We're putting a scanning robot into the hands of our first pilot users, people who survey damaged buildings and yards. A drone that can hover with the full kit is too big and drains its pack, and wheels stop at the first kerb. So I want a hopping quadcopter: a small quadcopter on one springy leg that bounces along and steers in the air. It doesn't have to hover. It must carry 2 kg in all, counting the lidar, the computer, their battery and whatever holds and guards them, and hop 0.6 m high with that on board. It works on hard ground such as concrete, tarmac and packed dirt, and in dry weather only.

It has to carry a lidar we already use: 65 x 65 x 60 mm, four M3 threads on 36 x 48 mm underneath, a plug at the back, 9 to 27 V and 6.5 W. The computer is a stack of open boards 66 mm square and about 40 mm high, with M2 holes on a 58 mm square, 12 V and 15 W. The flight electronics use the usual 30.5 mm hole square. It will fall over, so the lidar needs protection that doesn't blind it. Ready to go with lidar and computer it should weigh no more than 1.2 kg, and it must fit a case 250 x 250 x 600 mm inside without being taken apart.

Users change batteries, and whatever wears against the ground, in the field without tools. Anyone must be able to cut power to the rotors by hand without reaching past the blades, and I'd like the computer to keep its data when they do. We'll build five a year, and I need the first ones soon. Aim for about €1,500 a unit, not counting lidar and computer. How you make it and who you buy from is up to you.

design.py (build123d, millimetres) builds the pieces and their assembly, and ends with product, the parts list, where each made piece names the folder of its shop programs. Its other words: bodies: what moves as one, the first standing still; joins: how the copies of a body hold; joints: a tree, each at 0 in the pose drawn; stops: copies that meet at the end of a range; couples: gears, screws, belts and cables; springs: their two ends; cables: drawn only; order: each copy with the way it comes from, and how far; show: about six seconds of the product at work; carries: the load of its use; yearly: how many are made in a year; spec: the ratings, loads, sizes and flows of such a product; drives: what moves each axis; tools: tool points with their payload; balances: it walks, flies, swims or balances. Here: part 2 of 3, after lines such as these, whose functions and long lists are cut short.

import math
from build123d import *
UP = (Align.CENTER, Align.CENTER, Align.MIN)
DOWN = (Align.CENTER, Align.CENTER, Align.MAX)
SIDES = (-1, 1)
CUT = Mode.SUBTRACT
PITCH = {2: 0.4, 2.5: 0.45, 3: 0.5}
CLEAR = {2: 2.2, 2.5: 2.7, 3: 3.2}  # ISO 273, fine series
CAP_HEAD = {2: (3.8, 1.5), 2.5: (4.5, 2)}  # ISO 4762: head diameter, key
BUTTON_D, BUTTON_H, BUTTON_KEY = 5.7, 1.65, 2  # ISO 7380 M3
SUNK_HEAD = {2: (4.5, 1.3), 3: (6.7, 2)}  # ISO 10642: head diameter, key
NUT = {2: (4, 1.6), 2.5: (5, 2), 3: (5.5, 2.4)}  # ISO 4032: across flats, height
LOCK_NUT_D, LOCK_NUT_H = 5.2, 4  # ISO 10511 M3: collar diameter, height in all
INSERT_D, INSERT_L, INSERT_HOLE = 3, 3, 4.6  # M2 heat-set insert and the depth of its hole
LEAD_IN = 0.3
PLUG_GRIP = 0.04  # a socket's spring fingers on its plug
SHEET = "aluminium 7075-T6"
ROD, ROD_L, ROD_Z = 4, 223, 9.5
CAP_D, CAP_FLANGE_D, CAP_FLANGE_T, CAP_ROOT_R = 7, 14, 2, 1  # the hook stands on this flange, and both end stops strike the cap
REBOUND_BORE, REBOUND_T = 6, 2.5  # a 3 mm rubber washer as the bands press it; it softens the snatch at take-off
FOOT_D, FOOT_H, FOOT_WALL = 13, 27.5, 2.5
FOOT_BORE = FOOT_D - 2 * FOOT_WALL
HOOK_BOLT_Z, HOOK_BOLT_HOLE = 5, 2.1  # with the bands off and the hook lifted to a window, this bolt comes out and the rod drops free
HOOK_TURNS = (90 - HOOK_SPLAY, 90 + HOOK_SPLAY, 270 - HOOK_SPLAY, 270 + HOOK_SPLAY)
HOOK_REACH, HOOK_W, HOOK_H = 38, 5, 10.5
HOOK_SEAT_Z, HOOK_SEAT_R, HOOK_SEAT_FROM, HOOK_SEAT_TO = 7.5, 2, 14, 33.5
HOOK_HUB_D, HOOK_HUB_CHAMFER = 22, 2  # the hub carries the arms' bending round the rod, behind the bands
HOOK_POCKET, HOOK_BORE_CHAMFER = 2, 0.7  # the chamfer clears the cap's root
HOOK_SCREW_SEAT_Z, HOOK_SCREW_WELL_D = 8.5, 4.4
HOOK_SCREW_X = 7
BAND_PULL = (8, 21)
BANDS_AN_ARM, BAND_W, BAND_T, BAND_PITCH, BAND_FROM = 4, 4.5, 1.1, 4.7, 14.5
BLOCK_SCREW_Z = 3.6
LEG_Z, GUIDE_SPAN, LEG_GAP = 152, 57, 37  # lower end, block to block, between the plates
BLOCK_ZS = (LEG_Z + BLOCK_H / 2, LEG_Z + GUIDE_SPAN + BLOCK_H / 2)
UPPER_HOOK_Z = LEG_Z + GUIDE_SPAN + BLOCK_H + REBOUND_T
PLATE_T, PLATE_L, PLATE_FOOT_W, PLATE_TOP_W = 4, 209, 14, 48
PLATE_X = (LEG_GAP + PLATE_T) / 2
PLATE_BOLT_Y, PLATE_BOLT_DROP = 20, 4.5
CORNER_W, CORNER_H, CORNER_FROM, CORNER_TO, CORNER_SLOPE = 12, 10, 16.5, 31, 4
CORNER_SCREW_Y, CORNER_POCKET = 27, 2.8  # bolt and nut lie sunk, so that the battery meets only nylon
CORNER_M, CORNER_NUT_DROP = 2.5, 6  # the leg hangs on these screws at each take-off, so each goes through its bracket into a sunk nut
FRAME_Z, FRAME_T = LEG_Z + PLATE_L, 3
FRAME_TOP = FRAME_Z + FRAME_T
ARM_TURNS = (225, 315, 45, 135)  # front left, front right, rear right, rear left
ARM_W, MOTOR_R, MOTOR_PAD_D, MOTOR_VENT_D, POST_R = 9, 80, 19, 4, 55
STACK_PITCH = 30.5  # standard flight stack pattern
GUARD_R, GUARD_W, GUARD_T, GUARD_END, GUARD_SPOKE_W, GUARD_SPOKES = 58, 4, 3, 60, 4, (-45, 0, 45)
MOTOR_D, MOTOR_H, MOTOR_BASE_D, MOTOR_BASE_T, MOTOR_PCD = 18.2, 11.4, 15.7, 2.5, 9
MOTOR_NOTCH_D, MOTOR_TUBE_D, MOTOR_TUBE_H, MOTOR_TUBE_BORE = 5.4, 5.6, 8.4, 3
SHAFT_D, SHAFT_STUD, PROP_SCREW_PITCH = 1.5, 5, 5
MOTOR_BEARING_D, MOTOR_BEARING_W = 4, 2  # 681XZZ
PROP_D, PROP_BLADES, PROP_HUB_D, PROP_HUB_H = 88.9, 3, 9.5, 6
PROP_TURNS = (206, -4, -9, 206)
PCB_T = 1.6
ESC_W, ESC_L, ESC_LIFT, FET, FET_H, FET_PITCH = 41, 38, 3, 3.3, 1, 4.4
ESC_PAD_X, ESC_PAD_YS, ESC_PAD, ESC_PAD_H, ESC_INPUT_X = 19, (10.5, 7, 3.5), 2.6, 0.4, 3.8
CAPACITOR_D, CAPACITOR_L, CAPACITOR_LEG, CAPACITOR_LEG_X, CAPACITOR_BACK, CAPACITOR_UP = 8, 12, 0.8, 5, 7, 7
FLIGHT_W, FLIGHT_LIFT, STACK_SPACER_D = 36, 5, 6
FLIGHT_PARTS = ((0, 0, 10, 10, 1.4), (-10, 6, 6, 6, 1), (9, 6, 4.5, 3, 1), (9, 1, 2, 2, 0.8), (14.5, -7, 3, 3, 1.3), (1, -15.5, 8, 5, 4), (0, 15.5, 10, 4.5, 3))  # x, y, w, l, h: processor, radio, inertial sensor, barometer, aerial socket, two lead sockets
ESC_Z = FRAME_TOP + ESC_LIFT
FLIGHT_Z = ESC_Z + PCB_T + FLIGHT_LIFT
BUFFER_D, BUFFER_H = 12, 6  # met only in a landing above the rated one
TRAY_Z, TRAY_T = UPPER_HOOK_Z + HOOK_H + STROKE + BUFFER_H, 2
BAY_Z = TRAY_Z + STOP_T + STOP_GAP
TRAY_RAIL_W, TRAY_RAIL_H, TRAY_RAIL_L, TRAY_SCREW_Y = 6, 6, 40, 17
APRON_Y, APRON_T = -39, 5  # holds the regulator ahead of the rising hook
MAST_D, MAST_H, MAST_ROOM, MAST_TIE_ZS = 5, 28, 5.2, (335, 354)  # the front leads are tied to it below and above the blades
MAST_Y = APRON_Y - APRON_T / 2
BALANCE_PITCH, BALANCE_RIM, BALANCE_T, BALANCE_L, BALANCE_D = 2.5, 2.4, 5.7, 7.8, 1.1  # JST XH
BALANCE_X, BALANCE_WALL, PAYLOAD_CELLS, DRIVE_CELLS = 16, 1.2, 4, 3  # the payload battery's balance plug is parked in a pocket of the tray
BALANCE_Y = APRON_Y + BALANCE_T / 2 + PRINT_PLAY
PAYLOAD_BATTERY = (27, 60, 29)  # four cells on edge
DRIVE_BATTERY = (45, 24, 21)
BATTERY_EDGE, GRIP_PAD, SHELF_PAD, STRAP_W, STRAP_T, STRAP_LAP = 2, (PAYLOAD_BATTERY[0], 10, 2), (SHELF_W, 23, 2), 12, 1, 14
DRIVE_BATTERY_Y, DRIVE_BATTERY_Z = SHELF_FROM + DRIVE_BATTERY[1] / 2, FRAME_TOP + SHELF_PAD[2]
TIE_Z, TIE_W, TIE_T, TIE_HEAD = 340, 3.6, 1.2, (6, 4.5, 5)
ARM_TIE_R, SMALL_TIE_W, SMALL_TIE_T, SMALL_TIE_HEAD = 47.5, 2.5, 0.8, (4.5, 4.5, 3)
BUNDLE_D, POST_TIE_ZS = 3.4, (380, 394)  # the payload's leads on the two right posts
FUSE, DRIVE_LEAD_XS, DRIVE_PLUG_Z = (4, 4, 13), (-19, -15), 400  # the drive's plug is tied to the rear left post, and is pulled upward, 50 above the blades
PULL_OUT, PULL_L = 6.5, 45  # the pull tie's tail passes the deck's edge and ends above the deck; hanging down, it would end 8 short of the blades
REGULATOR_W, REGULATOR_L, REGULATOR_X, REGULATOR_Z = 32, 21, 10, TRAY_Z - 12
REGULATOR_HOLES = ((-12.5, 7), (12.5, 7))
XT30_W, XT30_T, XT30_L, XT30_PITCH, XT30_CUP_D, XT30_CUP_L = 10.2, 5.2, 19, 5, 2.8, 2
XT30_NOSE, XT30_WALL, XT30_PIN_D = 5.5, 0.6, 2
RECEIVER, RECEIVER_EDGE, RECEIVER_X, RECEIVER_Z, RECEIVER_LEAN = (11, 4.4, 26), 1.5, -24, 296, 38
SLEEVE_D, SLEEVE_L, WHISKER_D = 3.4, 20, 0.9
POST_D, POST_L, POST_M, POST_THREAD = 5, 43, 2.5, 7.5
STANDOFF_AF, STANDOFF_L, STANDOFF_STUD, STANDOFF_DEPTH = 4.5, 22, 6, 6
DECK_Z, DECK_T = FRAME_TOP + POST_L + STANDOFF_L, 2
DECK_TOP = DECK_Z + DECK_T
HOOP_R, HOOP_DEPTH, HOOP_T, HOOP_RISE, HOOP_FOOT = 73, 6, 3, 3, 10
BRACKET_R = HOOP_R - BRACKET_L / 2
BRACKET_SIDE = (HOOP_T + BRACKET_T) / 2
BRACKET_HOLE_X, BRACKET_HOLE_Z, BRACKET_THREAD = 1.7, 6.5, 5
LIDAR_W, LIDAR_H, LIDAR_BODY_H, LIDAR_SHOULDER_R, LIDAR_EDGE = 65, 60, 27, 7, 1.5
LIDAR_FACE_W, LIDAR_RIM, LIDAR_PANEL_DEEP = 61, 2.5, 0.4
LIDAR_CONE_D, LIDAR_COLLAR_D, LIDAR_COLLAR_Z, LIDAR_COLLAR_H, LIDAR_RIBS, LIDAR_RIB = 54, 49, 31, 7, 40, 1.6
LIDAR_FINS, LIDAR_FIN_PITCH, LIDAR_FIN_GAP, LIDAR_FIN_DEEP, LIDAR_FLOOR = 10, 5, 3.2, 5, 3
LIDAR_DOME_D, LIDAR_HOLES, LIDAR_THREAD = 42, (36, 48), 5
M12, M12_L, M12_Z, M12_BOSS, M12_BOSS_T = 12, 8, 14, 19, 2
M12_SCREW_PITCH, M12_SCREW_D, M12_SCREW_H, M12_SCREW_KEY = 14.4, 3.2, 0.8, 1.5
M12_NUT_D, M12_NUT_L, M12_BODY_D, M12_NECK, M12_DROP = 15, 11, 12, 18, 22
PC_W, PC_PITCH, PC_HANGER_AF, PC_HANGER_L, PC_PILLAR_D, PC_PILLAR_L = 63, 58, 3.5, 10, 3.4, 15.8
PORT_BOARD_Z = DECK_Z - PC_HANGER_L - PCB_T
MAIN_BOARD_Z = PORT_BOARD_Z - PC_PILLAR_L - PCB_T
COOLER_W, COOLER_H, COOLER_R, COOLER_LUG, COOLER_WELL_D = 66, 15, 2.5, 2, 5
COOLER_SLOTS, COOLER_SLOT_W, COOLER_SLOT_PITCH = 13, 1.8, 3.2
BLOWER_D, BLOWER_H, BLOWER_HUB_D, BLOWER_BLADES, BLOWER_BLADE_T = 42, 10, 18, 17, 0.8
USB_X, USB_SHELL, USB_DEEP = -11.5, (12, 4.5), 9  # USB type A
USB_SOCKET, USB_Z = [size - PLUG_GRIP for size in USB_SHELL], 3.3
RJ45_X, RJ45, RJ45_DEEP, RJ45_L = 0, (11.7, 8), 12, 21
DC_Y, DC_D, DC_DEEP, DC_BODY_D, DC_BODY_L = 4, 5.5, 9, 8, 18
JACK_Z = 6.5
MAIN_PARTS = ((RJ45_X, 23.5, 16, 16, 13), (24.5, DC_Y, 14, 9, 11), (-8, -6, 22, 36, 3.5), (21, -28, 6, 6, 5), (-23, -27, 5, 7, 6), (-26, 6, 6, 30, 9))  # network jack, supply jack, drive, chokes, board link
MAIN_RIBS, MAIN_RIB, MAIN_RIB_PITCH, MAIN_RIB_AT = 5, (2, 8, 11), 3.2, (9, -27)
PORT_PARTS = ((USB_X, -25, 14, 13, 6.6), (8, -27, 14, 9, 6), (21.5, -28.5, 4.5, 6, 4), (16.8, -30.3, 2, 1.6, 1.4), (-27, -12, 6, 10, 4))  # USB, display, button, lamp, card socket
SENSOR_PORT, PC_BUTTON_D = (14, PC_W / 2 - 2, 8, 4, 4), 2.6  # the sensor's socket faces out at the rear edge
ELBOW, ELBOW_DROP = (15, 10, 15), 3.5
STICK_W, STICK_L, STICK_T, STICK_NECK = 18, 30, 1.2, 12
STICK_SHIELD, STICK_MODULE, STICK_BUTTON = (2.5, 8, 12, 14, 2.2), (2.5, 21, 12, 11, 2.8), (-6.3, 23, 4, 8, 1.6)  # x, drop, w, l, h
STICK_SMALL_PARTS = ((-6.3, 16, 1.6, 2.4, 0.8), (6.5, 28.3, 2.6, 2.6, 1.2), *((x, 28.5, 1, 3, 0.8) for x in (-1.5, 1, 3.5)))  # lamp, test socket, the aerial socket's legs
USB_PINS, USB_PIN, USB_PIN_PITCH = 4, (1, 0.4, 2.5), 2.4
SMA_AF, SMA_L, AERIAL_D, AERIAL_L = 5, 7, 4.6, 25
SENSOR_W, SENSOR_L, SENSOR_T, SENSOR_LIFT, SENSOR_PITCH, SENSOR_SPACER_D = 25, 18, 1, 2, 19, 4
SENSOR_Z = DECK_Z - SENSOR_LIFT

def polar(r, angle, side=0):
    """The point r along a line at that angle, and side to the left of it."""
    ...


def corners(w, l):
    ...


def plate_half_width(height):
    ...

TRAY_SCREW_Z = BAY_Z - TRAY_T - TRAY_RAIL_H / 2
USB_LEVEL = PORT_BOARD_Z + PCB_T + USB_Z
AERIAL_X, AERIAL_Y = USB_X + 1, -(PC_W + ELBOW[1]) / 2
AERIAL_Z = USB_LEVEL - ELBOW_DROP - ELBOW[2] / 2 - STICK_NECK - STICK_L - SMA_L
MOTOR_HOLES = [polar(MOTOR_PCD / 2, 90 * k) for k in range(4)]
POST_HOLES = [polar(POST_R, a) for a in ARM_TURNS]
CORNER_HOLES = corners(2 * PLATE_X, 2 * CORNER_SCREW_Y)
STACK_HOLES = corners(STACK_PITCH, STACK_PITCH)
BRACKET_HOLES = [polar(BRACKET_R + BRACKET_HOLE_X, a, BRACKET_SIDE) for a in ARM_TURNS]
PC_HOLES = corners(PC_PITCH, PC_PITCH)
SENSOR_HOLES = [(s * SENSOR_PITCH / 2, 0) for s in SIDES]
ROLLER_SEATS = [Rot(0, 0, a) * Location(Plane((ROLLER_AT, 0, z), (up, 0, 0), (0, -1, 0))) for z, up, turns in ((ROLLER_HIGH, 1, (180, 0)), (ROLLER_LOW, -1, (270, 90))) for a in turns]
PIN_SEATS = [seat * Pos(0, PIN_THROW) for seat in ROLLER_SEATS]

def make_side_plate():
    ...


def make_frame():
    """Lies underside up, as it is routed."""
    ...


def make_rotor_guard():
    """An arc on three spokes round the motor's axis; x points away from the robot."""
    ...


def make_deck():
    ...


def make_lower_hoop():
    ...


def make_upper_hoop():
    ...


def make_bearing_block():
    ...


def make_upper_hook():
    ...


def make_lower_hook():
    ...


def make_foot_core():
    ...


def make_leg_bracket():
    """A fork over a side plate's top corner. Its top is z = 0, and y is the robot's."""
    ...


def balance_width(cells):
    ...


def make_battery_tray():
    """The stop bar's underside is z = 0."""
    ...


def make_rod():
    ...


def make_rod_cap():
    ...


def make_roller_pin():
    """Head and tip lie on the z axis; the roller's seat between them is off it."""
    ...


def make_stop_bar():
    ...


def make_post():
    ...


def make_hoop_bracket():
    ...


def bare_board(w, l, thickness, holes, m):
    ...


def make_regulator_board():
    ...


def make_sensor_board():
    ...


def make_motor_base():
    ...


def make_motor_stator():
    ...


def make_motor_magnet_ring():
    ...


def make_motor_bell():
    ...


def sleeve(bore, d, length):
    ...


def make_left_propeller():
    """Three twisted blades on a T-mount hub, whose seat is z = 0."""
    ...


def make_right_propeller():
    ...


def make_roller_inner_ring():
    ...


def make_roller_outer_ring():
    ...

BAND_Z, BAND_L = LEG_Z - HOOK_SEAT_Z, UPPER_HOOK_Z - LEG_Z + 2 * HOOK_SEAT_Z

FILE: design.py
def make_rubber_band():
    """As it hangs on the hooks, from z = 0 upward."""
    with BuildPart() as band:
        with BuildSketch(Plane.YZ):
            with Locations((0, BAND_L / 2)):
                RectangleRounded(HOOK_W + 2 * BAND_T, BAND_L + 2 * BAND_T, HOOK_SEAT_R + BAND_T)
                RectangleRounded(HOOK_W, BAND_L, HOOK_SEAT_R, mode=CUT)
        extrude(amount=BAND_W / 2, both=True)
    return band.part


def make_foot():
    with BuildPart() as foot:
        with BuildSketch(Plane.XZ):
            with BuildLine():
                RadiusArc((0, 0), (FOOT_D / 2, FOOT_D / 2), -FOOT_D / 2)
                Polyline((FOOT_D / 2, FOOT_D / 2), (FOOT_D / 2, FOOT_H), (FOOT_BORE / 2 + LEAD_IN, FOOT_H), (FOOT_BORE / 2, FOOT_H - LEAD_IN), (FOOT_BORE / 2, FOOT_D / 2))
                RadiusArc((FOOT_BORE / 2, FOOT_D / 2), (0, FOOT_WALL), FOOT_BORE / 2)
                Line((0, FOOT_WALL), (0, 0))
            make_face()
        revolve(axis=Axis.Z)
    return foot.part


def make_buffer():
    with BuildPart() as buffer:
        Cone(0.42 * BUFFER_D, BUFFER_D / 2, BUFFER_H, align=DOWN)
        fillet(buffer.edges().group_by(Axis.Z)[0], BUFFER_H / 10)
    return buffer.part


# ================================================================ bought: electronics
def populated_board(w, l, holes, m, parts):
    """A bought board with its parts (x, y, w, l, h) on top."""
    bare = bare_board(w, l, PCB_T, holes, m)
    with BuildPart() as board:
        add(bare)
        for size in sorted({part[2:] for part in parts}):
            with Locations(*[(*part[:2], PCB_T) for part in parts if part[2:] == size]):
                Box(*size, align=UP)
    return board.part


def make_speed_controller():
    phase_pads = [(sx * ESC_PAD_X, sy * y, ESC_PAD, ESC_PAD, ESC_PAD_H) for sx in SIDES for sy in SIDES for y in ESC_PAD_YS]
    input_pads = [(s * ESC_INPUT_X, ESC_L / 2 - ESC_PAD, 2 * ESC_PAD, 1.5 * ESC_PAD, ESC_PAD_H) for s in SIDES]
    switches = [(sx * x * FET_PITCH, sy * (k + 0.5) * FET_PITCH, FET, FET, FET_H) for sx in SIDES for sy in SIDES for x in (2, 3) for k in range(3)]
    return populated_board(ESC_W, ESC_L, STACK_HOLES, 3, phase_pads + input_pads + switches + [(0, -ESC_L / 2 + 2.5, 10, 4.5, 3)])


def make_input_capacitor():
    """Lies along x behind the stack; its legs reach down and forward onto the controller's input pads."""
    with BuildPart() as capacitor:
        with Locations((0, CAPACITOR_BACK, CAPACITOR_UP)):
            Cylinder(CAPACITOR_D / 2, CAPACITOR_L, rotation=(0, 90, 0))
        fillet(capacitor.edges().filter_by(GeomType.CIRCLE), 0.4)
        with GridLocations(2 * CAPACITOR_LEG_X, 0, 2, 1):
            Box(CAPACITOR_LEG, CAPACITOR_BACK, CAPACITOR_LEG, align=(Align.CENTER, Align.MIN, Align.MIN))
            with Locations((0, CAPACITOR_BACK)):
                Box(CAPACITOR_LEG, CAPACITOR_LEG, CAPACITOR_UP, align=UP)
    return capacitor.part


def make_flight_board():
    return populated_board(FLIGHT_W, FLIGHT_W, STACK_HOLES, 3, FLIGHT_PARTS)


def rounded_pack(size, edge):
    with BuildPart() as pack:
        Box(*size, align=UP)
        fillet(pack.edges(), edge)
    return pack.part


def flat_pad(w, l, t):
    with BuildPart() as pad:
        with BuildSketch():
            RectangleRounded(w, l, 1)
        extrude(amount=t)
    return pad.part


def make_battery_strap():
    """Through the frame's slot, round the shelf and the drive battery; its end laps over the top and down the rear, where a finger peels it."""
    width, height = DRIVE_BATTERY[1], DRIVE_BATTERY_Z + DRIVE_BATTERY[2] - FRAME_Z
    with BuildPart() as strap:
        with BuildSketch(Plane.YZ):
            with Locations((0, height / 2)):
                RectangleRounded(width + 4 * STRAP_T, height + 4 * STRAP_T, 2.5 * STRAP_T)
            with Locations((width / 2, height)):
                Rectangle(2 * STRAP_LAP, 2 * STRAP_LAP, mode=Mode.INTERSECT)
            with Locations((0, height / 2)):
                RectangleRounded(width + 2 * STRAP_T, height + 2 * STRAP_T, 1.5 * STRAP_T)
                RectangleRounded(width, height, STRAP_T / 2, mode=CUT)
        extrude(amount=STRAP_W / 2, both=True)
    return strap.part


def make_leg_tie():
    """Round both side plates and the ends of the payload battery."""
    x, y = LEG_GAP / 2 + PLATE_T, plate_half_width(TIE_Z + TIE_W - LEG_Z)
    half = [(PAYLOAD_BATTERY[0] / 2 - BATTERY_EDGE / 2, -PAYLOAD_BATTERY[1] / 2), (x, -y), (x, y), (PAYLOAD_BATTERY[0] / 2 - BATTERY_EDGE / 2, PAYLOAD_BATTERY[1] / 2)]
    way = half + [(-a, b) for a, b in reversed(half)]
    with BuildPart() as tie:
        with BuildSketch():
            Polygon(*way, align=None)
            offset(amount=TIE_T)
            Polygon(*way, align=None, mode=CUT)
        extrude(amount=TIE_W)
        with Locations((PAYLOAD_BATTERY[0] / 4, (PAYLOAD_BATTERY[1] + TIE_HEAD[1]) / 2, TIE_W / 2)):
            Box(*TIE_HEAD)
    return tie.part


PHASE_D = 1.2


def small_tie(w, h):
    """Drawn tight round a room w wide and h high that stands on z = 0, with the head underneath."""
    with BuildPart() as tie:
        with BuildSketch(Plane.YZ):
            Rectangle(w, h, align=(Align.CENTER, Align.MIN))
            offset(amount=SMALL_TIE_T)
            Rectangle(w, h, align=(Align.CENTER, Align.MIN), mode=CUT)
        extrude(amount=SMALL_TIE_W / 2, both=True)
        Box(*SMALL_TIE_HEAD, align=DOWN)
    return tie.part


def make_arm_tie():
    """Round an arm and its three phase wires."""
    return small_tie(ARM_W, FRAME_T + PHASE_D + 0.2)


def make_plug_tie():
    """Round a post on the z axis and the plug half that stays on the robot, on its +y side."""
    leaves = polar(POST_D / 2, -35)
    with BuildSketch() as room:
        with BuildLine():
            Polyline(leaves, (XT30_W / 2, POST_D / 2), (XT30_W / 2, POST_D / 2 + XT30_T), (0, POST_D / 2 + XT30_T))
            RadiusArc((0, -POST_D / 2), leaves, -POST_D / 2)
            mirror(about=Plane.YZ)
        make_face()
    with BuildPart() as tie:
        with BuildSketch():
            add(room.sketch)
            offset(amount=SMALL_TIE_T)
            add(room.sketch, mode=CUT)
        extrude(amount=SMALL_TIE_W / 2, both=True)
        with Locations(Location((0, -POST_D / 2 - SMALL_TIE_T / 2, 0), (90, 0, 0))):
            Box(*SMALL_TIE_HEAD, align=UP)
    return tie.part


def make_pull_tie():
    """Round the two solder cups of the pack's plug half, from z = 0 upward; its tail steps out along y and stands up."""
    wall = (XT30_CUP_D + SMALL_TIE_T) / 2
    with BuildPart() as tie:
        with BuildSketch():
            SlotCenterToCenter(XT30_PITCH, XT30_CUP_D + 2 * SMALL_TIE_T)
            SlotCenterToCenter(XT30_PITCH, XT30_CUP_D, mode=CUT)
        extrude(amount=SMALL_TIE_W)
        with Locations((0, wall, 0)):
            Box(SMALL_TIE_W, PULL_OUT, SMALL_TIE_T, align=(Align.CENTER, Align.MIN, Align.MIN))
        with Locations((0, wall + PULL_OUT, 0)):
            Box(SMALL_TIE_W, SMALL_TIE_T, PULL_L, align=(Align.CENTER, Align.MAX, Align.MIN))
    return tie.part


def bundle_tie(d, room):
    """Round a post on the z axis and the leads in the room on its +y side."""
    with BuildPart() as tie:
        with BuildSketch():
            with Locations((0, room / 2)):
                SlotCenterToCenter(room, d + 2 * SMALL_TIE_T, rotation=90)
                SlotCenterToCenter(room, d, rotation=90, mode=CUT)
        extrude(amount=SMALL_TIE_W / 2, both=True)
        with Locations(Location((0, -d / 2 - SMALL_TIE_T / 2, 0), (90, 0, 0))):
            Box(*SMALL_TIE_HEAD, align=UP)
    return tie.part


def xt30_section(inset=0):
    """Keyed by its two bevelled edges."""
    with BuildSketch() as section:
        Rectangle(XT30_W - 2 * inset, XT30_T - 2 * inset)
        chamfer(section.vertices().group_by(Axis.X)[0], XT30_T / 4 - inset / 2)
        fillet(section.vertices().group_by(Axis.X)[-1], XT30_T / 8)
    return section.sketch


def make_battery_plug():
    """The robot's half of an XT30 pair, below z = 0: two pins in a shroud, and a solder cup for each lead."""
    outside, inside = xt30_section(), xt30_section(XT30_WALL)
    with BuildPart() as plug:
        extrude(outside, amount=-XT30_L / 2)
        extrude(inside, amount=-XT30_NOSE - LEAD_IN, mode=CUT)
        with Locations(*[(s * XT30_PITCH / 2, 0, -XT30_NOSE - LEAD_IN) for s in SIDES]):
            Cylinder(XT30_PIN_D / 2, XT30_NOSE - 1, align=UP)
            Cylinder(XT30_CUP_D / 2, XT30_L / 2 + XT30_CUP_L - XT30_NOSE - LEAD_IN, align=DOWN)
    return plug.part


def make_battery_socket():
    """The battery's half, above z = 0; its nose enters the shroud."""
    outside, nose = xt30_section(), xt30_section(XT30_WALL + 0.1)
    with BuildPart() as socket:
        extrude(outside, amount=XT30_L / 2)
        chamfer(socket.edges().group_by(Axis.Z)[0], LEAD_IN)
        extrude(nose, amount=-XT30_NOSE)
        with GridLocations(XT30_PITCH, 0, 2, 1):
            Cylinder((XT30_PIN_D - PLUG_GRIP) / 2, XT30_NOSE, align=DOWN, mode=CUT)
            Cylinder(XT30_CUP_D / 2, XT30_L / 2 + XT30_CUP_L, align=UP)
    return socket.part


def balance_plug(cells):
    """Stands on its mouth at z = 0, with a way for each core."""
    with BuildPart() as plug:
        Box(balance_width(cells) - BALANCE_RIM / 2, BALANCE_T - BALANCE_RIM / 2, BALANCE_L, align=UP)
        with Locations((0, 0, BALANCE_L)):
            Box(balance_width(cells), BALANCE_T, 1, align=DOWN)
        with GridLocations(BALANCE_PITCH, 0, cells + 1, 1):
            Box(1, 1, BALANCE_L / 2, align=UP, mode=CUT)
    return plug.part


def make_lidar_housing():
    top = LIDAR_COLLAR_Z + LIDAR_COLLAR_H
    with BuildPart() as housing:
        with BuildSketch(Plane.XZ) as face:
            Rectangle(LIDAR_FACE_W, LIDAR_BODY_H, align=(Align.CENTER, Align.MIN))
            fillet(face.vertices().group_by(Axis.Y)[-1], LIDAR_SHOULDER_R)
        extrude(amount=LIDAR_W / 2, both=True)
        fillet([e for e in housing.edges() if abs(e.center().Y) > LIDAR_W / 2 - 0.01 and e.center().Z > 1], LIDAR_EDGE)
        with BuildSketch(Plane.XZ.offset(LIDAR_W / 2)) as panel:
            with Locations((0, LIDAR_RIM)):
                Rectangle(LIDAR_FACE_W - 2 * LIDAR_RIM, LIDAR_BODY_H - 2 * LIDAR_RIM, align=(Align.CENTER, Align.MIN))
            fillet(panel.vertices().group_by(Axis.Y)[-1], LIDAR_SHOULDER_R - LIDAR_RIM)
        extrude(amount=-LIDAR_PANEL_DEEP, mode=CUT)
        with BuildSketch(Plane.XZ) as fins:
            Rectangle(LIDAR_W, LIDAR_BODY_H - 1, align=(Align.CENTER, Align.MIN))
            fillet(fins.vertices().group_by(Axis.Y)[-1], LIDAR_SHOULDER_R)
        extrude(amount=(LIDAR_FINS + 1) * LIDAR_FIN_PITCH / 2 - LIDAR_FIN_GAP / 2, both=True)
        with Locations((0, 0, LIDAR_FLOOR)):
            with GridLocations(LIDAR_W, LIDAR_FIN_PITCH, 2, LIDAR_FINS):
                Box(2 * LIDAR_FIN_DEEP, LIDAR_FIN_GAP, LIDAR_BODY_H, align=UP, mode=CUT)  # cooling fins on both sides
        with Locations((0, 0, LIDAR_BODY_H - 1)):
            Cone(LIDAR_CONE_D / 2, LIDAR_COLLAR_D / 2 - 1, LIDAR_COLLAR_Z - LIDAR_BODY_H + 1, align=UP)
        with BuildSketch(Plane.XY.offset(LIDAR_COLLAR_Z)):
            Circle(LIDAR_COLLAR_D / 2)
            with PolarLocations(LIDAR_COLLAR_D / 2, LIDAR_RIBS):
                Rectangle(LIDAR_RIB, LIDAR_RIB, mode=CUT)
        extrude(amount=top - LIDAR_COLLAR_Z)
        with Locations(Location((0, LIDAR_W / 2, M12_Z), (-90, 0, 0))):
            Box(M12_BOSS, M12_BOSS, M12_BOSS_T, align=UP)
            Cylinder(M12 / 2, M12_BOSS_T + M12_L, align=UP)
        with BuildSketch(Plane.XZ.offset(-LIDAR_W / 2 - M12_BOSS_T)):  # the four screws of the socket's flange
            with Locations(*[(x, M12_Z + z) for x, z in corners(M12_SCREW_PITCH, M12_SCREW_PITCH)]):
                Circle(M12_SCREW_D / 2)
                RegularPolygon(M12_SCREW_KEY / 2, 6, major_radius=False, mode=CUT)
        extrude(amount=-M12_SCREW_H)
        with Locations(*corners(*LIDAR_HOLES)):
            Cylinder(1.5, LIDAR_THREAD, align=UP, mode=CUT)
    return housing.part


def make_lidar_dome():
    straight = LIDAR_H - LIDAR_COLLAR_Z - LIDAR_COLLAR_H - LIDAR_DOME_D / 2
    with BuildPart() as dome:
        with BuildSketch(Plane.XZ):
            with BuildLine():
                Polyline((0, straight + LIDAR_DOME_D / 2), (0, 0), (LIDAR_DOME_D / 2, 0), (LIDAR_DOME_D / 2, straight))
                RadiusArc((LIDAR_DOME_D / 2, straight), (0, straight + LIDAR_DOME_D / 2), -LIDAR_DOME_D / 2)
            make_face()
        revolve(axis=Axis.Z)
    return dome.part


def make_lidar_plug():
    """An angled M12 plug: its coupling nut along z, its boot along y."""
    with BuildPart() as plug:
        with BuildSketch():
            Circle(M12_NUT_D / 2)
            with PolarLocations(M12_NUT_D / 2, 16):
                Circle(0.5, mode=CUT)
        extrude(amount=M12_NUT_L)
        Cylinder(M12_BODY_D / 2, M12_NECK + M12_BODY_D / 2, align=UP)
        fillet(plug.edges().group_by(Axis.Z)[-1], 3)
        with Locations(Location((0, 0, M12_NECK - 0.5), (-90, 0, 0))):
            Cone(M12_BODY_D / 2 - 1, M12_BODY_D / 2 - 2, M12_DROP, align=UP)
        Cylinder(M12 / 2, M12_L + 0.5, align=UP, mode=CUT)
    return plug.part


def make_computer_main_board():
    ribs = [(MAIN_RIB_AT[0] + (k - (MAIN_RIBS - 1) / 2) * MAIN_RIB_PITCH, MAIN_RIB_AT[1], *MAIN_RIB) for k in range(MAIN_RIBS)]
    populated = populated_board(PC_W, PC_W, PC_HOLES, 2, [*MAIN_PARTS, *ribs])
    with BuildPart() as board:
        add(populated)
        with Locations(Location((RJ45_X, PC_W / 2, PCB_T + JACK_Z), (90, 0, 0))):
            Box(RJ45[0] - PLUG_GRIP, RJ45[1] - PLUG_GRIP, RJ45_DEEP, align=UP, mode=CUT)
        with Locations(Location((PC_W / 2, DC_Y, PCB_T + JACK_Z), (0, -90, 0))):
            Cylinder((DC_D - PLUG_GRIP) / 2, DC_DEEP, align=UP, mode=CUT)
    return board.part


def make_computer_port_board():
    populated = populated_board(PC_W, PC_W, PC_HOLES, 2, [*PORT_PARTS, SENSOR_PORT])
    with BuildPart() as board:
        add(populated)
        with Locations(Location((USB_X, -PC_W / 2, PCB_T + USB_Z), (-90, 0, 0))):
            Box(*USB_SOCKET, USB_DEEP, align=UP, mode=CUT)
        with Locations(Location((PORT_PARTS[2][0], -PC_W / 2, PCB_T + PORT_PARTS[2][4] / 2), (90, 0, 0))):
            Cylinder(PC_BUTTON_D / 2, 1, align=UP)
    return board.part


def make_computer_cooler():
    """A copper shell under the main board: air comes in through the blower below and leaves through the fins at the rear."""
    with BuildPart() as cooler:
        with BuildSketch():
            RectangleRounded(COOLER_W, COOLER_W, COOLER_R)
        extrude(amount=COOLER_H)
        Cylinder(BLOWER_D / 2 + 1, BLOWER_H + 1, align=UP, mode=CUT)
        with Locations((0, COOLER_W / 4, 1.5)):
            with GridLocations(COOLER_SLOT_PITCH, 0, COOLER_SLOTS, 1):
                Box(COOLER_SLOT_W, COOLER_W / 2, BLOWER_H - 1, align=UP, mode=CUT)
        with Locations(*PC_HOLES):
            Cylinder(CLEAR[2] / 2, COOLER_H, align=UP, mode=CUT)
            Cylinder(COOLER_WELL_D / 2, COOLER_H - COOLER_LUG, align=UP, mode=CUT)
    return cooler.part


def make_computer_blower():
    with BuildPart() as blower:
        Cylinder(BLOWER_HUB_D / 2, BLOWER_H + 1, align=UP)
        with PolarLocations((BLOWER_D + BLOWER_HUB_D) / 4 - 0.5, BLOWER_BLADES):
            Box((BLOWER_D - BLOWER_HUB_D) / 2 + 1, BLOWER_BLADE_T, BLOWER_H, align=UP)
    return blower.part


def make_usb_elbow():
    """Its plug points along +y from the origin; its socket opens downward."""
    with BuildPart() as elbow:
        with Locations((0, -ELBOW[1] / 2, -ELBOW_DROP)):
            Box(*ELBOW)
        fillet(elbow.edges(), 1)
        with Locations(Location((0, 0, 0), (-90, 0, 0))):
            Box(*USB_SHELL, USB_DEEP, align=UP)
        with Locations((0, -ELBOW[1] / 2, -ELBOW_DROP - ELBOW[2] / 2)):
            Box(*USB_SOCKET, USB_DEEP, align=UP, mode=CUT)
    return elbow.part


def make_radio_stick():
    """The stick's USB plug, which enters the socket at z = 0."""
    with BuildPart() as plug:
        with Locations((0, 0, USB_DEEP)):
            Box(*USB_SHELL, USB_DEEP + STICK_NECK, align=DOWN)
        with Locations((0, -USB_SHELL[1] / 2, -STICK_NECK)):
            with GridLocations(USB_PIN_PITCH, 0, USB_PINS, 1):
                Box(*USB_PIN, align=UP)  # solder tails
    return plug.part


def stick_part(x, drop, w, l, h):
    with BuildPart() as part:
        with Locations((x, -(STICK_T + h) / 2, -STICK_NECK - drop)):
            Box(w, h, l)
    return part.part


def make_radio_board():
    parts = [stick_part(*part) for part in (STICK_BUTTON, *STICK_SMALL_PARTS)]
    with BuildPart() as board:
        with Locations((0, 0, -STICK_NECK)):
            Box(STICK_W, STICK_T, STICK_L, align=DOWN)
        add(parts)
    return board.part


def hexagon(across_flats, length, bore=0):
    with BuildPart() as part:
        with BuildSketch():
            RegularPolygon(across_flats / 2, 6, major_radius=False)
            if bore:
                Circle(bore / 2, mode=CUT)
        extrude(amount=length)
    return part.part


def make_radio_aerial():
    with BuildPart() as aerial:
        Cylinder(AERIAL_D / 2, AERIAL_L, align=DOWN)
        fillet(aerial.edges().group_by(Axis.Z)[0], AERIAL_D / 4)
    return aerial.part


def make_flight_aerial():
    with BuildPart() as tube:
        with Locations((0, 0, SLEEVE_D / 2)):
            Cylinder(SLEEVE_D / 2, SLEEVE_L + SLEEVE_D / 2, align=DOWN)
        fillet(tube.edges().group_by(Axis.Z)[-1], 0.49 * SLEEVE_D)
        fillet(tube.edges().group_by(Axis.Z)[0], SLEEVE_D / 4)
    return tube.part


def make_network_plug():
    """RJ45, entering its jack at z = 0 toward -z."""
    with BuildPart() as plug:
        with Locations((0, 0, -RJ45_DEEP)):
            Box(*RJ45, RJ45_L, align=UP)
        chamfer(plug.edges().group_by(Axis.Z)[-1], 1.5)
    return plug.part


def make_supply_plug():
    """An angled 5.5 mm barrel plug, entering its jack at z = 0 toward -z; its boot points along x."""
    with BuildPart() as plug:
        with Locations((DC_BODY_L / 2 - DC_BODY_D / 2, 0, 2)):
            Box(DC_BODY_L, DC_BODY_D, DC_BODY_D - 1, align=UP)
        fillet(plug.edges(), 2)
        with Locations((0, 0, 3)):
            Cylinder(DC_D / 2, DC_DEEP + 3, align=DOWN)
    return plug.part


# ================================================================ bought: fasteners
def socket_screw(m, length, head, key):
    """Adds the shank and the key's socket to a head that bears on z = 0."""
    top = head.bounding_box().max.Z
    with BuildPart() as screw:
        add(head)
        Cylinder(m / 2, length, align=DOWN)
        chamfer(screw.edges().group_by(Axis.Z)[0], 0.12 * m)
        with BuildSketch(Plane.XY.offset(top)):
            RegularPolygon(key / 2, 6, major_radius=False)
        extrude(amount=-0.7 * key, mode=CUT)
    return screw.part


def make_cap_screw(m, length):
    d, key = CAP_HEAD[m]
    with BuildPart() as head:
        Cylinder(d / 2, m, align=UP)
        chamfer(head.edges().group_by(Axis.Z)[-1], 0.08 * m)
    return socket_screw(m, length, head.part, key)


def make_button_screw(length):
    with BuildPart() as head:
        Cylinder(BUTTON_D / 2, BUTTON_H, align=UP)
        fillet(head.edges().group_by(Axis.Z)[-1], 0.85 * BUTTON_H)
    return socket_screw(3, length, head.part, BUTTON_KEY)


def make_countersunk_screw(m, length):
    d, key = SUNK_HEAD[m]
    with BuildPart() as head:
        Cone(m / 2, d / 2, (d - m) / 2, align=DOWN)
    return socket_screw(m, length, head.part, key)


def make_nut(m):
    return hexagon(*NUT[m], m)


def make_lock_nut():
    nut, collar = make_nut(3), sleeve(3, LOCK_NUT_D, LOCK_NUT_H)
    with BuildPart() as lock_nut:
        add([nut, collar])
    return lock_nut.part


def make_insert():
    with BuildPart() as insert:
        Cylinder(INSERT_D / 2, INSERT_L, align=DOWN)
        Cylinder(1, INSERT_L, align=DOWN, mode=CUT)
    return insert.part


def make_brass_standoff():
    body = hexagon(STANDOFF_AF, STANDOFF_L)
    with BuildPart() as standoff:
        add(body)
        Cylinder(POST_M / 2, STANDOFF_STUD, align=DOWN)
        chamfer(standoff.edges().group_by(Axis.Z)[0], LEAD_IN)
        with Locations((0, 0, STANDOFF_L)):
            Cylinder(POST_M / 2, STANDOFF_DEPTH, align=DOWN, mode=CUT)
    return standoff.part


# ================================================================ places
FLIP = Rot(180, 0, 0)


def facing(point, way):
    """A place at point whose z axis points that way."""
    return Location(Plane(point, z_dir=way))


def above(holes, z):
    return [Pos(x, y, z) for x, y in holes]


def below(holes, z):
    return [Pos(x, y, z) * FLIP for x, y in holes]


def on_arms(r, side, z):
    return [Rot(0, 0, a) * Pos(r, side, z) for a in ARM_TURNS]


MOTORS = [place * FLIP for place in on_arms(MOTOR_R, 0, FRAME_Z)]
ROTORS = [Pos(*polar(MOTOR_R, a), FRAME_Z) * Rot(0, 0, turn) * FLIP for a, turn in zip(ARM_TURNS, PROP_TURNS)]
BLOCKS = [Pos(0, 0, z) for z in BLOCK_ZS]
ROLLERS = [block * seat for block in BLOCKS for seat in ROLLER_SEATS]
PINS = [block * seat for block in BLOCKS for seat in PIN_SEATS]
HOOK_BOLT_SEAT = HOOK_HUB_D / 2 - HOOK_POCKET
BAND_SPOTS = [(a, BAND_FROM + BAND_W / 2 + k * BAND_PITCH) for k in range(BANDS_AN_ARM) for a in HOOK_TURNS]
# Screws through the plates (side, y, z): four into each block, then four into the tray.
PLATE_SCREWS = [(s, 0, z + t * BLOCK_SCREW_Z) for z in BLOCK_ZS for s in SIDES for t in SIDES] + [(s, t * TRAY_SCREW_Y, TRAY_SCREW_Z) for s in SIDES for t in SIDES]
CORNERS = [(sx, sy) for sx in SIDES for sy in SIDES]
BOLT_SEAT = CORNER_W / 2 - CORNER_POCKET
BRACKETS = on_arms(BRACKET_R, BRACKET_SIDE, DECK_TOP)
REGULATOR = Location(Plane((REGULATOR_X, APRON_Y - APRON_T, REGULATOR_Z), (1, 0, 0), (0, -1, 0)))
SENSOR = Pos(0, 0, SENSOR_Z) * Rot(0, 180, 0)
LIDAR_PLUG = Location((0, LIDAR_W / 2 + M12_BOSS_T, DECK_TOP + M12_Z), (-90, 0, 0))
JACK_LEVEL = MAIN_BOARD_Z + PCB_T + JACK_Z
NETWORK_PLUG = Location((RJ45_X, PC_W / 2, JACK_LEVEL), (-90, 0, 0))
SUPPLY_PLUG = Location((PC_W / 2, DC_Y, JACK_LEVEL), (0, 90, 0))
USB = Pos(USB_X, -PC_W / 2, USB_LEVEL)
STICK = USB * Pos(0, -ELBOW[1] / 2, -ELBOW_DROP - ELBOW[2] / 2)
AERIAL = Pos(AERIAL_X, AERIAL_Y, AERIAL_Z)
PAYLOAD_PLUG = Location((1, -56, 323), (0, 33, 0))  # hangs on its leads in front
DRIVE_PLUG = Pos(*POST_HOLES[3], DRIVE_PLUG_Z) * Pos(0, (POST_D + XT30_T) / 2)
DRIVE_PACK = Pos(0, DRIVE_BATTERY_Y, DRIVE_BATTERY_Z)
DRIVE_FUSE = DRIVE_PACK * Pos(DRIVE_LEAD_XS[0], 0, DRIVE_BATTERY[2])
DRIVE_BALANCE = DRIVE_PACK * Location(Plane((STRAP_W / 2 + BALANCE_T, 0, DRIVE_BATTERY[2] + BALANCE_T / 2), (0, 1, 0), (1, 0, 0)))
PAYLOAD_BALANCE = Pos(BALANCE_X, BALANCE_Y, TRAY_Z + BALANCE_WALL)
MAST_TIES = [Location((0, MAST_Y, z), (0, 0, 180)) for z in MAST_TIE_ZS]
POST_TIES = [Pos(*post, z) * Rot(0, 0, turn) for post, z, turn in zip(POST_HOLES[1:3], POST_TIE_ZS, (0, 180))]
PLATE_TAPER = math.degrees(math.atan2(PLATE_TOP_W - PLATE_FOOT_W, 2 * (PLATE_L - GUIDE_SPAN)))
# Taped to the left plate's front edge.
RECEIVER_PLACE = Location((RECEIVER_X, -plate_half_width(RECEIVER_Z - LEG_Z), RECEIVER_Z), (PLATE_TAPER, 0, 0)) * Location((0, -RECEIVER[1] / 2, 0), (0, RECEIVER_LEAN, 0))
PLATE_AERIAL = Location((LEG_GAP / 2 + PLATE_T + SLEEVE_D / 2, -14.5, 301), (5, 0, 0))

if __name__ == "__main__":
    side_plate, bearing_block, leg_bracket, post, hoop_bracket = make_side_plate(), make_bearing_block(), make_leg_bracket(), make_post(), make_hoop_bracket()
    motor_base, motor_stator, magnet_ring, motor_bell = make_motor_base(), make_motor_stator(), make_motor_magnet_ring(), make_motor_bell()
    motor_bearing = sleeve(SHAFT_D + 0.04, MOTOR_BEARING_D, MOTOR_BEARING_W)
    right_propeller, left_propeller, band, arm_tie, battery_plug = make_right_propeller(), make_left_propeller(), make_rubber_band(), make_arm_tie(), make_battery_plug()
    inner_ring, outer_ring, roller_pin = make_roller_inner_ring(), make_roller_outer_ring(), make_roller_pin()
    m2 = {length: make_cap_screw(2, length) for length in (5, 6, 8, 12, 20, 25)}
    post_screw, stack_screw, lidar_screw = make_cap_screw(POST_M, 8), make_countersunk_screw(3, 20), make_button_screw(6)
    hanger_screw, sensor_screw, m2_nut, lock_nut, insert = make_countersunk_screw(2, 6), make_countersunk_screw(2, 8), make_nut(2), make_lock_nut(), make_insert()
    stack_spacer, stack_damper = sleeve(CLEAR[3], STACK_SPACER_D, ESC_LIFT), sleeve(CLEAR[3], STACK_SPACER_D, FLIGHT_LIFT)
    sensor_spacer, pillar = sleeve(CLEAR[2], SENSOR_SPACER_D, SENSOR_LIFT), sleeve(CLEAR[2], PC_PILLAR_D, PC_PILLAR_L)
    standoff, hanger, grip_pad, post_tie = make_brass_standoff(), hexagon(PC_HANGER_AF, PC_HANGER_L, 2), flat_pad(*GRIP_PAD), bundle_tie(POST_D, BUNDLE_D)
    mast_tie, battery_socket, deck_screw = bundle_tie(MAST_D, MAST_ROOM), make_battery_socket(), make_cap_screw(POST_M, 6)
    frame_screw, frame_nut, rotor_guard = make_cap_screw(CORNER_M, 12), make_nut(CORNER_M), make_rotor_guard()
    assembly = Compound(children=[
        Pos(0, 0, ROD_Z) * make_rod(),  # Rod-1
        Location() * make_foot_core(),  # Foot core-1
        Location() * make_foot(),  # Foot-1
        Pos(0, 0, UPPER_HOOK_Z) * make_rod_cap(),  # Rod cap-1
        Pos(0, 0, UPPER_HOOK_Z - REBOUND_T) * sleeve(REBOUND_BORE, CAP_FLANGE_D, REBOUND_T),  # Rebound pad-1
        Pos(0, 0, UPPER_HOOK_Z) * make_upper_hook(),  # Upper hook-1
        facing((HOOK_BOLT_SEAT, 0, UPPER_HOOK_Z + HOOK_BOLT_Z), (1, 0, 0)) * m2[20],  # Hook bolt-1
        Location(Plane((-HOOK_BOLT_SEAT, 0, UPPER_HOOK_Z + HOOK_BOLT_Z), (0, 1, 0), (-1, 0, 0))) * m2_nut,  # Hook nut-1
        *[Rot(0, 0, a) * Pos(r, 0, BAND_Z) * band for a, r in BAND_SPOTS],  # Rubber band
        Pos(0, 0, LEG_Z) * FLIP * make_lower_hook(),  # Lower hook-1
        *[Pos(s * HOOK_SCREW_X, 0, LEG_Z - HOOK_SCREW_SEAT_Z) * FLIP * m2[12] for s in SIDES],  # Hook screw

        *[Pos(s * HOOK_SCREW_X, 0, LEG_Z) * FLIP * insert for s in SIDES],  # Hook insert
        *[place * bearing_block for place in BLOCKS],  # Bearing block
        *[place * inner_ring for place in ROLLERS],  # Roller inner ring
        *[place * outer_ring for place in ROLLERS],  # Roller outer ring
        *[place * roller_pin for place in PINS],  # Roller pin
        *[Location(Plane((s * PLATE_X - PLATE_T / 2, 0, LEG_Z), (0, 1, 0), (1, 0, 0))) * side_plate for s in SIDES],  # Side plate
        *[facing((s * LEG_GAP / 2, y, z), (s, 0, 0)) * insert for s, y, z in PLATE_SCREWS],  # Plate insert
        *[facing((s * (LEG_GAP / 2 + PLATE_T), y, z), (s, 0, 0)) * m2[8] for s, y, z in PLATE_SCREWS],  # Plate screw
        Pos(0, 0, TRAY_Z) * make_battery_tray(),  # Battery tray-1
        Pos(0, 0, TRAY_Z) * make_stop_bar(),  # Stop bar-1
        Pos(0, 0, TRAY_Z) * make_buffer(),  # Buffer-1
        REGULATOR * make_regulator_board(),  # Regulator board-1
        *[REGULATOR * place * insert for place in above(REGULATOR_HOLES, 0)],  # Regulator insert
        *[REGULATOR * place * m2[5] for place in above(REGULATOR_HOLES, PCB_T)],  # Regulator screw
        *[Pos(sx * PLATE_X, 0, FRAME_Z) * Rot(0, 0, 90 - sy * 90) * leg_bracket for sx, sy in CORNERS],  # Leg bracket
        *[facing((sx * (PLATE_X + BOLT_SEAT), sy * PLATE_BOLT_Y, FRAME_Z - PLATE_BOLT_DROP), (sx, 0, 0)) * m2[8] for sx, sy in CORNERS],  # Bracket bolt
        *[Location(Plane((sx * (PLATE_X - BOLT_SEAT), sy * PLATE_BOLT_Y, FRAME_Z - PLATE_BOLT_DROP), (0, 0, 1), (-sx, 0, 0))) * m2_nut for sx, sy in CORNERS],  # Bracket nut
        *[place * frame_nut for place in below(CORNER_HOLES, FRAME_Z - CORNER_NUT_DROP)],  # Frame nut
        *[place * frame_screw for place in above(CORNER_HOLES, FRAME_TOP)],  # Frame screw
        Pos(0, 0, FRAME_TOP) * FLIP * make_frame(),  # Frame-1
        *[place * motor_base for place in MOTORS],  # Motor base
        *[place * motor_stator for place in MOTORS],  # Motor stator
        *[place * Pos(0, 0, z) * motor_bearing for place in MOTORS for z in (0, MOTOR_TUBE_H - MOTOR_BEARING_W)],  # Motor bearing
        *[place * magnet_ring for place in ROTORS],  # Motor magnet ring
        *[place * motor_bell for place in ROTORS],  # Motor bell
        *[place * rotor_guard for place in on_arms(MOTOR_R, 0, FRAME_TOP)],  # Rotor guard
        *[place * Pos(x, y) * m2[8] for place in on_arms(MOTOR_R, 0, FRAME_TOP + GUARD_T) for x, y in MOTOR_HOLES],  # Motor screw
        *[place * Pos(0, 0, MOTOR_H) * right_propeller for place in ROTORS[0::2]],  # Right propeller
        *[place * Pos(0, 0, MOTOR_H) * left_propeller for place in ROTORS[1::2]],  # Left propeller
        *[place * Pos(s * PROP_SCREW_PITCH / 2, 0, MOTOR_H + PROP_HUB_H) * m2[8] for place in ROTORS for s in SIDES],  # Propeller screw
        *[place * arm_tie for place in on_arms(ARM_TIE_R, 0, FRAME_Z)],  # Arm tie
        *[place * stack_screw for place in below(STACK_HOLES, FRAME_Z)],  # Stack screw
        *[place * stack_spacer for place in above(STACK_HOLES, FRAME_TOP)],  # Stack spacer
        Pos(0, 0, ESC_Z) * make_speed_controller(),  # Speed controller-1
        Pos(0, ESC_L / 2 - ESC_PAD, ESC_Z + PCB_T + ESC_PAD_H) * make_input_capacitor(),  # Input capacitor-1
        *[place * stack_damper for place in above(STACK_HOLES, ESC_Z + PCB_T)],  # Stack damper
        Pos(0, 0, FLIGHT_Z) * make_flight_board(),  # Flight board-1
        *[place * lock_nut for place in above(STACK_HOLES, FLIGHT_Z + PCB_T)],  # Stack nut
        *[Pos(0, s * STACK_PITCH / 2, FRAME_Z - GRIP_PAD[2]) * grip_pad for s in SIDES],  # Grip pad
        Pos(0, DRIVE_BATTERY_Y, FRAME_TOP) * flat_pad(*SHELF_PAD),  # Shelf pad-1
        DRIVE_PACK * rounded_pack(DRIVE_BATTERY, BATTERY_EDGE / 2),  # Drive battery-1
        Pos(0, DRIVE_BATTERY_Y, FRAME_Z) * make_battery_strap(),  # Battery strap-1
        Pos(0, 0, BAY_Z) * rounded_pack(PAYLOAD_BATTERY, BATTERY_EDGE),  # Payload battery-1
        Pos(0, 0, TIE_Z) * make_leg_tie(),  # Leg tie-1
        *[place * battery_plug for place in (PAYLOAD_PLUG, DRIVE_PLUG)],  # Battery plug
        *[place * battery_socket for place in (PAYLOAD_PLUG, DRIVE_PLUG)],  # Battery socket
        PAYLOAD_BALANCE * balance_plug(PAYLOAD_CELLS),  # Payload balance plug-1
        DRIVE_BALANCE * balance_plug(DRIVE_CELLS),  # Drive balance plug-1
        Pos(*POST_HOLES[3], DRIVE_PLUG_Z - XT30_L / 3) * make_plug_tie(),  # Plug tie-1
        DRIVE_PLUG * Pos(0, 0, XT30_L / 2) * make_pull_tie(),  # Pull tie-1
        *[place * mast_tie for place in MAST_TIES],  # Mast tie
        DRIVE_FUSE * rounded_pack(FUSE, BATTERY_EDGE / 2),  # Drive fuse-1
        RECEIVER_PLACE * Pos(0, 0, -RECEIVER[2] / 2) * rounded_pack(RECEIVER, RECEIVER_EDGE),  # Receiver-1
        PLATE_AERIAL * make_flight_aerial(),  # Flight aerial-1
        *[place * post for place in above(POST_HOLES, FRAME_TOP)],  # Post
        *[place * post_screw for place in below(POST_HOLES, FRAME_Z)],  # Post screw
        *[place * post_tie for place in POST_TIES],  # Post tie
        *[place * standoff for place in above(POST_HOLES, FRAME_TOP + POST_L)],  # Brass standoff
        Pos(0, 0, DECK_Z) * make_deck(),  # Deck-1
        *[place * deck_screw for place in above(POST_HOLES, DECK_TOP)],  # Deck screw
        *[place * hoop_bracket for place in BRACKETS],  # Hoop bracket
        *[place * m2[6] for place in below(BRACKET_HOLES, DECK_Z)],  # Hoop bracket screw
        Rot(0, 0, ARM_TURNS[0]) * Location((0, HOOP_T / 2, DECK_TOP), (90, 0, 0)) * make_lower_hoop(),  # Lower hoop-1
        Rot(0, 0, ARM_TURNS[1]) * Location((0, HOOP_T / 2, DECK_TOP), (90, 0, 0)) * make_upper_hoop(),  # Upper hoop-1
        *[place * Location((-BRACKET_HOLE_X, -BRACKET_SIDE - HOOP_T / 2, BRACKET_HOLE_Z), (90, 0, 0)) * m2[8] for place in BRACKETS],  # Hoop screw
        Pos(0, 0, DECK_TOP) * make_lidar_housing(),  # Lidar housing-1
        Pos(0, 0, DECK_TOP + LIDAR_COLLAR_Z + LIDAR_COLLAR_H) * make_lidar_dome(),  # Lidar dome-1
        *[place * lidar_screw for place in below(corners(*LIDAR_HOLES), DECK_Z)],  # Lidar screw
        LIDAR_PLUG * make_lidar_plug(),  # Lidar plug-1
        SENSOR * make_sensor_board(),  # Sensor board-1
        *[place * sensor_spacer for place in above(SENSOR_HOLES, SENSOR_Z)],  # Sensor spacer
        *[place * sensor_screw for place in above(SENSOR_HOLES, DECK_TOP)],  # Sensor screw
        *[place * m2_nut for place in below(SENSOR_HOLES, SENSOR_Z - SENSOR_T)],  # Sensor nut
        *[place * hanger for place in above(PC_HOLES, DECK_Z - PC_HANGER_L)],  # Computer hanger
        *[place * hanger_screw for place in above(PC_HOLES, DECK_TOP)],  # Hanger screw
        Pos(0, 0, PORT_BOARD_Z) * make_computer_port_board(),  # Computer port board-1
        *[place * pillar for place in above(PC_HOLES, MAIN_BOARD_Z + PCB_T)],  # Computer pillar
        Pos(0, 0, MAIN_BOARD_Z) * make_computer_main_board(),  # Computer main board-1
        Pos(0, 0, MAIN_BOARD_Z - COOLER_H) * make_computer_cooler(),  # Computer cooler-1
        Pos(0, 0, MAIN_BOARD_Z - COOLER_H) * make_computer_blower(),  # Computer blower-1
        *[place * m2[25] for place in below(PC_HOLES, MAIN_BOARD_Z - COOLER_LUG)],  # Computer screw
        NETWORK_PLUG * make_network_plug(),  # Network plug-1
        SUPPLY_PLUG * make_supply_plug(),  # Supply plug-1
        USB * make_usb_elbow(),  # USB elbow-1
        STICK * make_radio_stick(),  # Radio stick-1
        STICK * make_radio_board(),  # Radio board-1
        STICK * stick_part(*STICK_SHIELD),  # Radio shield-1
        STICK * stick_part(*STICK_MODULE),  # Radio module-1
        AERIAL * hexagon(SMA_AF, SMA_L),  # Radio aerial nut-1
        AERIAL * make_radio_aerial(),  # Radio aerial-1
    ])


# ================================================================ product
def named(piece, *numbers):
    return [f"{piece}-{n}" for n in numbers]


def every(piece, count):
    return named(piece, *range(1, count + 1))


def thread(m, start, end, male=False, pitch=None):
    return {"male": male, "d": m, "pitch": pitch or PITCH[m], "from": list(start), "to": list(end)}


def made(folder, material, finish, **more):
    return {"folder": folder, "material": material, "finish": finish, **more}


def bought(name, material, finish, grams, **more):
    return {"bought": name, "material": material, "finish": finish, "grams": grams, **more}


def standard(name, finish="blackened steel"):
    return {"bought": name, "finish": finish}


def spot(place, x=0, y=0, z=0):
    return [round(v, 2) for v in (place * Pos(x, y, z)).position]


def z_way(place):
    return [round(v, 3) for v in Plane(place).z_dir]


def put(names, way=None, travel=30):
    step = {"put": [names] if isinstance(names, str) else names}
    return {**step, "from": list(way), "travel": travel} if way else step


def wound(names, how="wound"):
    return {**put(names), "in_place": how}


def group(name, *steps):
    return {"group": name, "steps": list(steps)}


X, Y, Z, NX, NY, NZ = (1, 0, 0), (0, 1, 0), (0, 0, 1), (-1, 0, 0), (0, -1, 0), (0, 0, -1)
PLATE_BLACK, NYLON, GOLD = "#1c1c1e anodised", "#333336 plastic", "brass"
MOTOR = "quadcopter motor 1404, brushless, 3800 KV, 12 A, 9 slots, 12 magnets, T-mount"
ROLLER = "ball bearing 683ZZ, 3 x 7 x 3"
LIDAR = "Livox Mid-360 lidar, 9 to 27 V, 6.5 W"
COMPUTER = "mini computer 12 V 15 W, open boards with cooler and blower"
CONTROLLER = "four-channel reversible speed controller 45 A, 3S to 6S, with 470 uF capacitor"
RADIO = "2.4 GHz USB radio stick with aerial"
ROTOR_NAMES = ("front left rotor", "front right rotor", "rear right rotor", "rear left rotor")
ROTOR_HANDS = (1, -1, 1, -1)
PROPELLERS = ("Right propeller-1", "Left propeller-1", "Right propeller-2", "Left propeller-2")
ROLLER_NAMES = [f"guide roller {k + 1}" for k in range(len(ROLLERS))]
BANDS = every("Rubber band", len(BAND_SPOTS))

PIECES = {
    "Frame": made("frame", SHEET, PLATE_BLACK),
    "Rotor guard": made("rotor_guard", SHEET, PLATE_BLACK),
    "Side plate": made("side_plate", SHEET, PLATE_BLACK),
    "Deck": made("deck", SHEET, PLATE_BLACK),
    "Lower hoop": made("lower_hoop", SHEET, PLATE_BLACK),
    "Upper hoop": made("upper_hoop", SHEET, PLATE_BLACK),
    "Bearing block": made("bearing_block", "PA12", NYLON),
    "Upper hook": made("upper_hook", "PA12", NYLON),
    "Lower hook": made("lower_hook", "PA12", NYLON),
    "Leg bracket": made("leg_bracket", "PA12", NYLON),
    "Battery tray": made("battery_tray", "PA12", NYLON),
    "Foot core": made("foot_core", "PA12", "#55565c plastic"),
    "Rod": made("rod", "stainless steel 420", "stainless steel"),
    "Rod cap": made("rod_cap", "aluminium 7075-T6", "black anodised"),
    "Roller pin": made("roller_pin", "aluminium 7075-T6", "aluminium"),
    "Stop bar": made("stop_bar", "aluminium 7075-T6", "aluminium"),
    "Post": made("post", "aluminium 6061-T6", "black anodised", threads=[thread(POST_M, (0, 0, 0), (0, 0, POST_THREAD)), thread(POST_M, (0, 0, POST_L), (0, 0, POST_L - POST_THREAD))]),
    "Hoop bracket": made("hoop_bracket", "aluminium 6061-T6", "#9c1420 anodised"),
    "Regulator board": made("regulator_board", "FR4", "black plastic"),
    "Sensor board": made("sensor_board", "FR4", "black plastic"),
    "Foot": bought("push-on rubber end cap, bore 8, 13 x 27.5, natural rubber", "rubber NR", "black rubber", 2.5),
    "Rubber band": bought(f"rubber band 60 x 5.5 x 1.4, natural rubber, sorted to {BAND_PULL[0]} N at 90 mm and {BAND_PULL[1]} N at 175 mm", "rubber NR", "#f0a51e rubber", 0.88),
    "Rebound pad": bought("rubber washer 6 x 14 x 3, natural rubber, 60 Shore A", "rubber NR", "black rubber", 0.4),
    "Roller inner ring": bought(ROLLER, "bearing steel 100Cr6", "steel", 0.12),
    "Roller outer ring": bought(ROLLER, "bearing steel 100Cr6", "steel", 0.33),
    "Buffer": standard(f"FOOT {BUFFER_D}x{BUFFER_H}", "black rubber"),
    "Motor base": bought(MOTOR, "aluminium 7075", "black anodised", 1.1, threads=[thread(2, (x, y, 0), (x, y, MOTOR_BASE_T)) for x, y in MOTOR_HOLES]),
    "Motor stator": bought(MOTOR, "copper on silicon steel", "copper", 3.9),
    "Motor bearing": bought(MOTOR, "bearing steel 100Cr6", "steel", 0.15),
    "Motor magnet ring": bought(MOTOR, "steel and neodymium", "#4a4644 anodised", 3),
    "Motor bell": bought(MOTOR, "aluminium and steel", "#a81e1c anodised", 1.2,
                         threads=[thread(2, (s * PROP_SCREW_PITCH / 2, 0, MOTOR_H), (s * PROP_SCREW_PITCH / 2, 0, MOTOR_H - 2.5)) for s in SIDES]),
    "Right propeller": bought("propeller 3.5 x 2.5 inch, three blades, right hand, T-mount", "PC", "#ecebe8 plastic", 1.6),
    "Left propeller": bought("propeller 3.5 x 2.5 inch, three blades, left hand, T-mount", "PC", "#ecebe8 plastic", 1.6),
    "Speed controller": bought(CONTROLLER, "FR4", "black plastic", 11),
    "Input capacitor": bought(CONTROLLER, "aluminium", "#1d2740 plastic", 1.2),
    "Flight board": bought("Crazyflie Bolt flight control board, 1S to 4S, 2.4 GHz radio", "FR4", "#20283a plastic", 5.4),
    "Flight aerial": bought("2.4 GHz sleeve aerial on a coaxial lead", "PVC", "black plastic", 0.5),
    "Receiver": bought("2.4 GHz radio control receiver 5 V, sleeved, with two wire aerials", "FR4", "#dcd8da plastic", 2),
    # Both packs are charged off the robot, on a balance charger.
    "Drive battery": bought("lithium polymer battery 3S 11.1 V 450 mAh 75C", "lithium cells", "#18181b plastic", 38),
    "Payload battery": bought("lithium-ion battery 4S 14.8 V 850 mAh, protected, 4 A", "lithium cells", "#26272c plastic", 105),
    "Drive fuse": bought("ceramic fuse 30 A 32 V, sleeved, with solder caps", "ceramic", "#c42a20 plastic", 0.5),
    "Battery plug": bought("XT30 plug, male half, 15 A, 30 A peak", "PA6", "#e8a830 plastic", 0.8),
    "Battery socket": bought("XT30 plug, female half, 15 A, 30 A peak", "PA6", "#e8a830 plastic", 1),
    "Payload balance plug": bought("JST XH balance plug, 5 ways", "PA6", "#e9e6de plastic", 0.4),
    "Drive balance plug": bought("JST XH balance plug, 4 ways", "PA6", "#e9e6de plastic", 0.3),
    "Grip pad": bought("self-adhesive foam pad 27 x 10 x 3, pressed to 2", "foam", "black rubber", 0.2),
    "Shelf pad": bought("self-adhesive foam pad 24 x 23 x 3, pressed to 2", "foam", "black rubber", 0.3),
    "Battery strap": bought("hook-and-loop battery strap 12 x 130", "fabric", "black fabric", 1, flexible=True),
    "Leg tie": bought("releasable cable tie 3.6 x 250, nylon, 130 N", "pa66", "black plastic", 1.1, flexible=True),
    **{name: bought("cable tie 2.5 x 100, nylon, 80 N", "pa66", "black plastic", 0.15, flexible=True) for name in ("Arm tie", "Plug tie", "Pull tie", "Post tie", "Mast tie")},
    "Lidar housing": bought(LIDAR, "aluminium", "#b4b7ba paint", 236, threads=[
        *[thread(3, (x, y, 0), (x, y, LIDAR_THREAD)) for x, y in corners(*LIDAR_HOLES)],
        thread(M12, (0, LIDAR_W / 2 + M12_BOSS_T, M12_Z), (0, LIDAR_W / 2 + M12_BOSS_T + M12_L, M12_Z), male=True, pitch=1)]),
    "Lidar dome": bought(LIDAR, "PC", "#0c2668 plastic", 20),
    "Lidar plug": bought("angled M12 plug of the lidar's lead, 12 pins", "PA6", "black plastic", 20, threads=[thread(M12, (0, 0, 0), (0, 0, M12_L + 0.5), pitch=1)]),
    "Computer main board": bought(COMPUTER, "FR4", "#35302a plastic", 58),
    "Computer port board": bought(COMPUTER, "FR4", "#23261f plastic", 26),
    "Computer pillar": bought(COMPUTER, "brass", "brass", 0.75),
    "Computer cooler": bought(COMPUTER, "copper", "copper", 123),
    "Computer blower": bought(COMPUTER, "PBT-GF30", "black plastic", 10),
    "Network plug": bought("RJ45 plug of the lidar's lead", "PC", "black plastic", 3),
    "Supply plug": bought("angled barrel plug 5.5 x 2.1, 12 V 3 A", "PVC", "black plastic", 4),
